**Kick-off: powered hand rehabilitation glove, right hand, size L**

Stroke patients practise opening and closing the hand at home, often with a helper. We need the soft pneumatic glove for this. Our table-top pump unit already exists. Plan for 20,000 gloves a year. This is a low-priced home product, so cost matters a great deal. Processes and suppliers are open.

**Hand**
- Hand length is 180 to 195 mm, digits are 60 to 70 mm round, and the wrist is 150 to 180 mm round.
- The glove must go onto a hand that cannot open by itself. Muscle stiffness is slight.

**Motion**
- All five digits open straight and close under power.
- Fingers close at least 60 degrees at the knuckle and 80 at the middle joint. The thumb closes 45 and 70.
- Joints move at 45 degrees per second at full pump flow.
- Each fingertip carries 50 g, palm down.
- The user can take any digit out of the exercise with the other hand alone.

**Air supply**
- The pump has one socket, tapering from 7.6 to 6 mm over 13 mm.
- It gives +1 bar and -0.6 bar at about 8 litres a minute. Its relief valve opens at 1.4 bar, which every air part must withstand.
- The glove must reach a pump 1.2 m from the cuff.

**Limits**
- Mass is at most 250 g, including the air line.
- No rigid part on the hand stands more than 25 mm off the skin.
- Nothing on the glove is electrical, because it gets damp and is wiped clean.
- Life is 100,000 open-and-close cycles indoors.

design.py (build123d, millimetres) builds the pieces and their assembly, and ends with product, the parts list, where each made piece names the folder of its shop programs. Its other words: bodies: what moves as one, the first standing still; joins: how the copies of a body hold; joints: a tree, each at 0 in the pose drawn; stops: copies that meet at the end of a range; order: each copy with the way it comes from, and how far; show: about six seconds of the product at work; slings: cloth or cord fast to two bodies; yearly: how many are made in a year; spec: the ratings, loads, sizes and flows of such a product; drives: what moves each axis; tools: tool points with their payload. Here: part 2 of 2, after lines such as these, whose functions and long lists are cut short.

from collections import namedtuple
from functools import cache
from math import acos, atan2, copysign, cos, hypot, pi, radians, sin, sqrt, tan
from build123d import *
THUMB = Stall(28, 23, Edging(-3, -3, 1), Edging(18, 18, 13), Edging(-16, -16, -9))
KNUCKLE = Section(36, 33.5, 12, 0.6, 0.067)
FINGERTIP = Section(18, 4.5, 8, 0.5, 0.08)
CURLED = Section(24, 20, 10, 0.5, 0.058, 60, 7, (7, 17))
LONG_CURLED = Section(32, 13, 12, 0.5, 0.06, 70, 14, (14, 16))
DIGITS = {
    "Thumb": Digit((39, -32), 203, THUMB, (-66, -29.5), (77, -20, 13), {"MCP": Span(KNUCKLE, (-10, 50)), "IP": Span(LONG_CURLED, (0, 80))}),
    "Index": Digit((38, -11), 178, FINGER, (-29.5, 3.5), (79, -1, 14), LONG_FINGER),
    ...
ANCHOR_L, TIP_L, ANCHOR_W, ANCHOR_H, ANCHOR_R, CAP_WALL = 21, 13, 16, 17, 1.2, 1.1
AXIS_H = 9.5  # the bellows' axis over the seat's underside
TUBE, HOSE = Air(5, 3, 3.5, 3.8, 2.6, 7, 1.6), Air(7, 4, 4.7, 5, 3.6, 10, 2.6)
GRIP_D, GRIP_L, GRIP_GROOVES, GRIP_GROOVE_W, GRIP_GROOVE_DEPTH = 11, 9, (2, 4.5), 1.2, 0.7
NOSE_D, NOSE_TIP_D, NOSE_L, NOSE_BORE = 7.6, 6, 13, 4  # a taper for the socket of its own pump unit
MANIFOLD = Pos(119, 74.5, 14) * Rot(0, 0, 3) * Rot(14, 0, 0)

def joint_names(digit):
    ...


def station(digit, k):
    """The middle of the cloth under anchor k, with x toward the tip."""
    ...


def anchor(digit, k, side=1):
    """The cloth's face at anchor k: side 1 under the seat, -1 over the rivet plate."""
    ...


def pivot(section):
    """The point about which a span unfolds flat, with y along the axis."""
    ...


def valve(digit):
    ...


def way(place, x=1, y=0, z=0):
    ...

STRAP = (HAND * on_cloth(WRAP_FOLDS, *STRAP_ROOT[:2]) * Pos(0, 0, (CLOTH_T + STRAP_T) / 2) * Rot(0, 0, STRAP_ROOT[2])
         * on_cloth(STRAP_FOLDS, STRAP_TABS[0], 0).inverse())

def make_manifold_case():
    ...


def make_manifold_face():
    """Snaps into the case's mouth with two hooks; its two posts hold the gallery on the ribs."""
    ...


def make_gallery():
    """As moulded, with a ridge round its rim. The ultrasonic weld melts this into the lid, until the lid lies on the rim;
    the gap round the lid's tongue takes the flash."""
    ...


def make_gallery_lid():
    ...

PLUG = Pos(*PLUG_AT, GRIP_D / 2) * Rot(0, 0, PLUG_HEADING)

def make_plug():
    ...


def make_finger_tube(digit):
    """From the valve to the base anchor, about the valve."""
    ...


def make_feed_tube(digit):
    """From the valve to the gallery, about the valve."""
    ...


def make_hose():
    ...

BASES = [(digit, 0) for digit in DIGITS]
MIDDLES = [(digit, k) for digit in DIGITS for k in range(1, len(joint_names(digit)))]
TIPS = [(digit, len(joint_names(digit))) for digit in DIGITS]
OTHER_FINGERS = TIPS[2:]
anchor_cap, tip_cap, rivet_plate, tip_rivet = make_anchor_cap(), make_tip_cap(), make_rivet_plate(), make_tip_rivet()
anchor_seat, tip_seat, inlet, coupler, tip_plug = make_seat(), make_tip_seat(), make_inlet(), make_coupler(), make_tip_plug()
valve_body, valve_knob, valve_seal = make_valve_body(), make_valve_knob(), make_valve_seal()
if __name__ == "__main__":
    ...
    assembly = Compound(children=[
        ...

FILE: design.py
        *[anchor(*at) * anchor_seat for at in BASES],  # Base seat
        *[anchor(*at) * anchor_seat for at in MIDDLES],  # Middle seat
        *[anchor(*at) * tip_seat for at in TIPS],  # Tip seat
        *[anchor(*at) * anchor_cap for at in BASES + MIDDLES],  # Anchor cap
        *[anchor(*at) * tip_cap for at in TIPS],  # Tip cap
        *[anchor(*at, -1) * rivet_plate for at in BASES + MIDDLES],  # Rivet plate
        *[anchor(*at, -1) * tip_rivet for at in TIPS],  # Tip rivet
        *[valve(digit) * valve_body for digit in DIGITS],  # Valve body
        *[valve(digit) * valve_knob for digit in DIGITS],  # Valve knob
        *[valve(digit) * valve_seal for digit in DIGITS],  # Valve seal
        valve("Thumb") * make_finger_tube("Thumb"),  # Thumb tube-1
        valve("Index") * make_finger_tube("Index"),  # Index tube-1
        valve("Middle") * make_finger_tube("Middle"),  # Middle tube-1
        valve("Ring") * make_finger_tube("Ring"),  # Ring tube-1
        valve("Little") * make_finger_tube("Little"),  # Little tube-1
        valve("Thumb") * make_feed_tube("Thumb"),  # Thumb feed tube-1
        valve("Index") * make_feed_tube("Index"),  # Index feed tube-1
        valve("Middle") * make_feed_tube("Middle"),  # Middle feed tube-1
        valve("Ring") * make_feed_tube("Ring"),  # Ring feed tube-1
        valve("Little") * make_feed_tube("Little"),  # Little feed tube-1
        MANIFOLD * make_manifold_case(),  # Manifold case-1
        MANIFOLD * make_manifold_face(),  # Manifold face-1
        MANIFOLD * make_gallery(),  # Gallery-1
        MANIFOLD * make_gallery_lid(),  # Gallery lid-1
        make_hose(),  # Hose-1
        PLUG * make_plug(),  # Plug-1
    ])

# ================================================================ product
SPANS = [(digit, joint) for digit in DIGITS for joint in joint_names(digit)]
ORANGE, BLACK = "#e0763c fabric", "#1e1f22 fabric"


def made(name, material, finish, like=None, **more):
    """like: the piece from whose tool it comes."""
    return {name: {"folder": (like or name).lower().replace(" ", "_"), "material": material, "finish": finish, **more}}


pieces = {
    **made("Wrist wrap", "fabric", BLACK), **made("Strap", "fabric", ORANGE), **made("Strap sleeve", "fabric", ORANGE),
    **made("Hook patch", "fabric", BLACK),
    **made("Thumb loop", "fabric", ORANGE), **made("Finger loop", "fabric", ORANGE), **made("Index loop", "fabric", ORANGE, "Finger loop"),
    **made("Thumb pocket", "fabric", ORANGE), **made("Finger pocket", "fabric", ORANGE), **made("Index pocket", "fabric", ORANGE, "Finger pocket"),
    **made("Anchor cap", "ABS", "white plastic"), **made("Tip cap", "ABS", "white plastic"),
    **made("Base seat", "ABS", "white plastic"), **made("Middle seat", "ABS", "white plastic", "Base seat"), **made("Tip seat", "ABS", "white plastic"),
    **made("Inlet", "ABS", "white plastic"), **made("Coupler", "ABS", "white plastic"), **made("Tip plug", "ABS", "white plastic"),
    **made("Rivet plate", "ABS", "white plastic", set=True), **made("Tip rivet", "ABS", "white plastic", set=True),
    **made("Valve body", "acetal (POM)", "black plastic"), **made("Valve knob", "acetal (POM)", "#f07a1e plastic"),
    **made("Valve seal", "rubber NBR", "black rubber"),
    **made("Manifold case", "ABS", "#2b3036 plastic"), **made("Manifold face", "ABS", "#2b3036 plastic"),
    **made("Gallery", "ABS", "black plastic"), **made("Gallery lid", "ABS", "black plastic"),
    **made("Plug", "acetal (POM)", "#77767a plastic"),
    "Hose": {"bought": "polyurethane air hose 7 x 4", "material": "TPU", "finish": "black rubber", "flexible": True},
    "Binding": {"bought": "elastic binding tape 20 mm", "material": "fabric", "finish": "#2a2b2e fabric"},
    "Binding seam": {"bought": "polyester sewing thread", "material": "fabric", "finish": "#3a3b3f fabric"},
    "Knuckle seam": {"bought": "polyester sewing thread", "material": "fabric", "finish": BLACK},
    **{name: {"bought": "polyester sewing thread", "material": "fabric", "finish": "#d06a32 fabric"} for name in ("Edge seam", "Pocket seam", "Thumb seam")},
    "Sleeve seam": {"bought": "polyester sewing thread", "material": "fabric", "finish": "#c25a28 fabric"},
    "Box stitch": {"bought": "polyester sewing thread", "material": "fabric", "finish": "#c25a28 fabric"},
}
MOULDS = {KNUCKLE: "Knuckle bellows", FINGERTIP: "Fingertip bellows", CURLED: "Curled bellows", LONG_CURLED: "Long curled bellows"}
SAME_DIE = {"Ring PIP": "Middle PIP backing", **dict.fromkeys(("Middle DIP", "Ring DIP"), "Index DIP backing")}
for digit, joint in SPANS:
    pieces |= made(f"{digit} {joint} backing", "fabric", ORANGE, SAME_DIE.get(f"{digit} {joint}"))
    pieces |= made(f"{digit} {joint} bellows", "PVC", "#26282b plastic", MOULDS[DIGITS[digit].spans[joint].section], flexible=True)
for digit in DIGITS:
    for name in (f"{digit} tube", f"{digit} feed tube"):
        pieces[name] = {"bought": "polyurethane tube 5 x 3", "material": "TPU", "finish": "black rubber", "flexible": True}


def anchor_copies(digit, k):
    """The seat, spool, cap and rivet plate of an anchor."""
    if (digit, k) in TIPS:
        return [f"{name}-{TIPS.index((digit, k)) + 1}" for name in ("Tip seat", "Tip plug", "Tip cap", "Tip rivet")]
    names, places = (("Base seat", "Inlet"), BASES) if k == 0 else (("Middle seat", "Coupler"), MIDDLES)
    return ([f"{name}-{places.index((digit, k)) + 1}" for name in names]
            + [f"{name}-{(BASES + MIDDLES).index((digit, k)) + 1}" for name in ("Anchor cap", "Rivet plate")])


def palm_side(digit, kind):
    others = [name for name, _ in OTHER_FINGERS]
    return f"Finger {kind}-{others.index(digit) + 1}" if digit in others else f"{digit} {kind}-1"


def xyz(vector):
    return [round(v, 4) for v in vector]


def put(copy, side, travel):
    return {"put": [copy], "from": xyz(side), "travel": travel}


def laid(how, *copies):
    return [{"put": [copy], "in_place": how} for copy in copies]


# With 137 mm2 of mean bore, 10 mm above the middle of the cloth, a section closes its joint with 0.14 N m at 1 bar and opens it
# with 0.08 at -0.6 bar. At 15 MPa a convolution's own spring is 3 N/mm with a wall of 0.6, and 1.9 with 0.5: at the straight finger
# it takes nothing from a straight section and a quarter from a bowed one. A drive is rated at what is left to open its joint
# fully. Its peak is the most that is left to close it: against a stiff finger a section arches above half a bar, and gives
# less the further the joint is bent.
BAR, RELIEF_BAR, CLOSING_NM, SPEED, TIP_LOAD_KG = 1, 1.4, 0.1, 45, 0.05
WRAP = "Wrist wrap-1"
bodies, joints, stops, slings, drives, tools, flows = {"wrist": [WRAP]}, [], [], [], [], [], []
joins = [["Binding-1", WRAP, "sew"], ["Binding seam-1", "Binding-1", "sew"], ["Knuckle seam-1", WRAP, "sew"], ["Hook patch-2", WRAP, "sew"],
         ["Strap sleeve-1", "Strap-1", "sew"], ["Sleeve seam-1", "Strap sleeve-1", "sew"], ["Strap-1", WRAP, "sew"],
         *[[name, "Strap-1", "sew"] for name in ("Hook patch-1", "Box stitch-1", "Box stitch-2")],
         ["Gallery-1", "Gallery lid-1", "weld"], ["Manifold face-1", "Manifold case-1", "snap"],
         ["Hose-1", "Gallery lid-1", "press"], ["Hose-1", "Plug-1", "press"]]
order = [{"put": [WRAP]}, *laid("wound", "Binding-1"), *laid("threaded", "Binding seam-1"), put("Hook patch-2", (0, 0, -1), 5)]
stalls, riveting, spooling, bonding, capping, plumbing = [], [], [], [], [], []

for n, digit in enumerate(DIGITS, 1):
    parent, last, stall = "wrist", len(joint_names(digit)), DIGITS[digit].stall
    cloths = [WRAP, *(f"{digit} {joint} backing-1" for joint in joint_names(digit))]
    for k in range(last + 1):
        (seat_name, spool_name, cap_name, rivet_name), up = anchor_copies(digit, k), way(anchor(digit, k), 0, 0, 1)
        joins += [[rivet_name, seat_name, "stake"], [cap_name, seat_name, "snap"]]
        joins += [[rivet_name, cloth, "stake"] for cloth in cloths[k:k + 1 + (k > 0)]]
        riveting += [put(seat_name, up, 5), put(rivet_name, -up, 8)]
        spooling.append(put(spool_name, up, ANCHOR_H))
        capping.append(put(cap_name, up, ANCHOR_H + 5))
    for k, (joint, span) in enumerate(DIGITS[digit].spans.items(), 1):
        name, near, far = f"{digit} {joint}", station(digit, k - 1), station(digit, k)
        section, cloth, spools = f"{name} bellows-1", cloths[k], [anchor_copies(digit, at)[1] for at in (k - 1, k)]
        bodies[name] = [section, cloth, *anchor_copies(digit, k)]
        joins += [[cloth, cloths[k - 1], "sew"], *([section, copy, "glue"] for copy in spools)]
        if k >= last - 1:
            sewn_on = palm_side(digit, "pocket" if k == last else "loop")
            bodies[name].append(sewn_on)
            joins += [[sewn_on, over, "sew"] for over in cloths[k:]]
            stalls.append(put(sewn_on, way(far, -1, 0, -1), 3))
        hinge = near * pivot(span.section)
        joints.append({"name": name, "type": "hinge", "on": parent, "moves": name, "at": xyz(hinge.position), "axis": xyz(way(hinge, 0, 1)),
                       "range": [end - span.section.angle for end in span.travel], "flexes": section, "lifted": True})
        slings.append([cloth, parent, name])
        drives.append({"joint": name, "by": [spools[0], section], "rated": span.section.opening, "peak": CLOSING_NM, "speed": SPEED})
        order.append(put(cloth, way(near), 5))
        bonding += laid("opened", section)
        parent = name
    stitch = "Thumb seam-1" if stall is THUMB else f"Pocket seam-{n - 1}"
    bodies[parent].append(stitch)
    joins.append([stitch, cloths[-1], "sew"])
    stalls += laid("threaded", stitch)
    tools.append({"on": palm_side(digit, "pocket"), "at": xyz((station(digit, last) * Pos(0, 0, -stall.depth)).position), "payload_kg": TIP_LOAD_KG})

    cock, body, knob, seal = f"{digit} valve", f"Valve body-{n}", f"Valve knob-{n}", f"Valve seal-{n}"
    tube, feed, place = f"{digit} tube-1", f"{digit} feed tube-1", valve(digit)
    bodies[cock] = [knob]
    joints.append({"name": cock, "type": "hinge", "on": "wrist", "moves": cock, "at": xyz(place.position), "axis": xyz(way(place, 0, 0, 1)),
                   "range": [-90, 0], "holds_by": [seal, knob]})
    stops += [{"joint": cock, "at": end, "between": [knob, body]} for end in (-90, 0)]
    # The knob's snap holds it in the barrel and leaves it free to turn
    joins += [[tube, f"Inlet-{n}", "glue"], [tube, body, "press"], [feed, body, "press"], [knob, body, "snap"], [feed, "Gallery-1", "press"]]
    plumbing = [*laid("threaded", tube), {"group": cock, "steps": [{"put": [body]}, *(put(copy, way(place, 0, 0, 1), 16) for copy in (seal, knob))]},
                put(f"@{cock}", way(place), TUBE.length + 1), *plumbing]
    flows.append({"of": "air", "bar": BAR, "in": xyz((PLUG * Pos(1 - GRIP_L - NOSE_L, 0)).position),
                  "out": xyz((anchor(digit, last) * Pos(-TIP_L / 2, 0, AXIS_H)).position), "open": {cock: 0}, "shut": {cock: -90}, "bore": 1.2})

bodies["Index PIP"].append("Edge seam-1")
joins += [["Edge seam-1", f"Index {joint} backing-1", "sew"] for joint in ("MCP", "PIP")]
slings.append(["Edge seam-1", "Index MCP", "Index PIP"])
# All digits are sewn before a stiff piece goes on; the strap comes last, as its tab lies clear on the wing.
order += [*laid("threaded", "Knuckle seam-1", "Edge seam-1"), *stalls, *riveting, *spooling, *bonding, *capping, *plumbing,
          # Hose and feed tubes go on the gallery's barbs in the open. Face and case are then slid up them from their free ends and
          # snapped together, before the plug is fitted and the tubes go on the valves.
          {"group": "manifold", "steps": [{"put": ["Gallery-1"]}, put("Gallery lid-1", way(MANIFOLD), 5),
                                          *laid("threaded", "Hose-1", *(f"{digit} feed tube-1" for digit in DIGITS)),
                                          {"put": ["Manifold face-1"], "along": "Middle feed tube-1"},
                                          {"put": ["Manifold case-1"], "along": "Hose-1"}]},
          put("@manifold", way(valve("Middle")), TUBE.length + 1),
          put("Plug-1", -way(PLUG), HOSE.length + 1),
          {"group": "strap", "steps": [{"put": ["Strap-1"]}, put("Hook patch-1", way(STRAP, 0, 0, -1), 5),
                                       *laid("wound", "Strap sleeve-1"), *laid("threaded", "Sleeve seam-1", "Box stitch-2")]},
          put("@strap", way(STRAP, 0, 0, 1), 30), *laid("threaded", "Box stitch-1")]


def opened(digits):
    """Under vacuum a digit lies flat."""
    return {f"{digit} {joint}": span.travel[0] - span.section.angle for digit in digits for joint, span in DIGITS[digit].spans.items()}


def closed(digits):
    return {f"{digit} {joint}": ON_TABLE[digit] if joint == "MCP" else span.travel[1] - span.section.angle
            for digit in digits for joint, span in DIGITS[digit].spans.items()}


def valves_at(angle, digits):
    return {f"{digit} valve": angle for digit in digits}


ON_TABLE = {"Thumb": 10, "Index": -3, "Middle": -1, "Ring": -1, "Little": 20}
TRAINING, RESTING = list(DIGITS)[:2], list(DIGITS)[2:]

# Supply: air alone, +1 and -0.6 bar from the pump unit, a cabinet of its own, at the plug. Plug - hose - gallery - five feed
# tubes - five valves - five tubes - inlets - bellows, through the couplers to the blind tip plugs. The glove has no
# wire, board or sensor; a valve shuts off its digit, and pulling the plug vents the open ones.
product = {
    "name": "Pneumatic hand rehabilitation glove", "yearly": 20000, "pieces": pieces, "bodies": bodies, "joins": joins, "joints": joints,
    "stops": stops, "slings": slings, "drives": drives, "tools": tools, "order": order,
    "show": [{"move": opened(DIGITS), "seconds": 1.6}, {"move": valves_at(-90, RESTING), "seconds": 0.5}, {"move": closed(TRAINING), "seconds": 2},
             {"move": valves_at(0, RESTING), "seconds": 0.5}, {"move": closed(RESTING), "seconds": 2}],
    "spec": {"grams": 200, "flows": flows, "loads": [{"in": copy, "bar": RELIEF_BAR} for copy in ("Gallery-1", "Index PIP bellows-1")]},
}
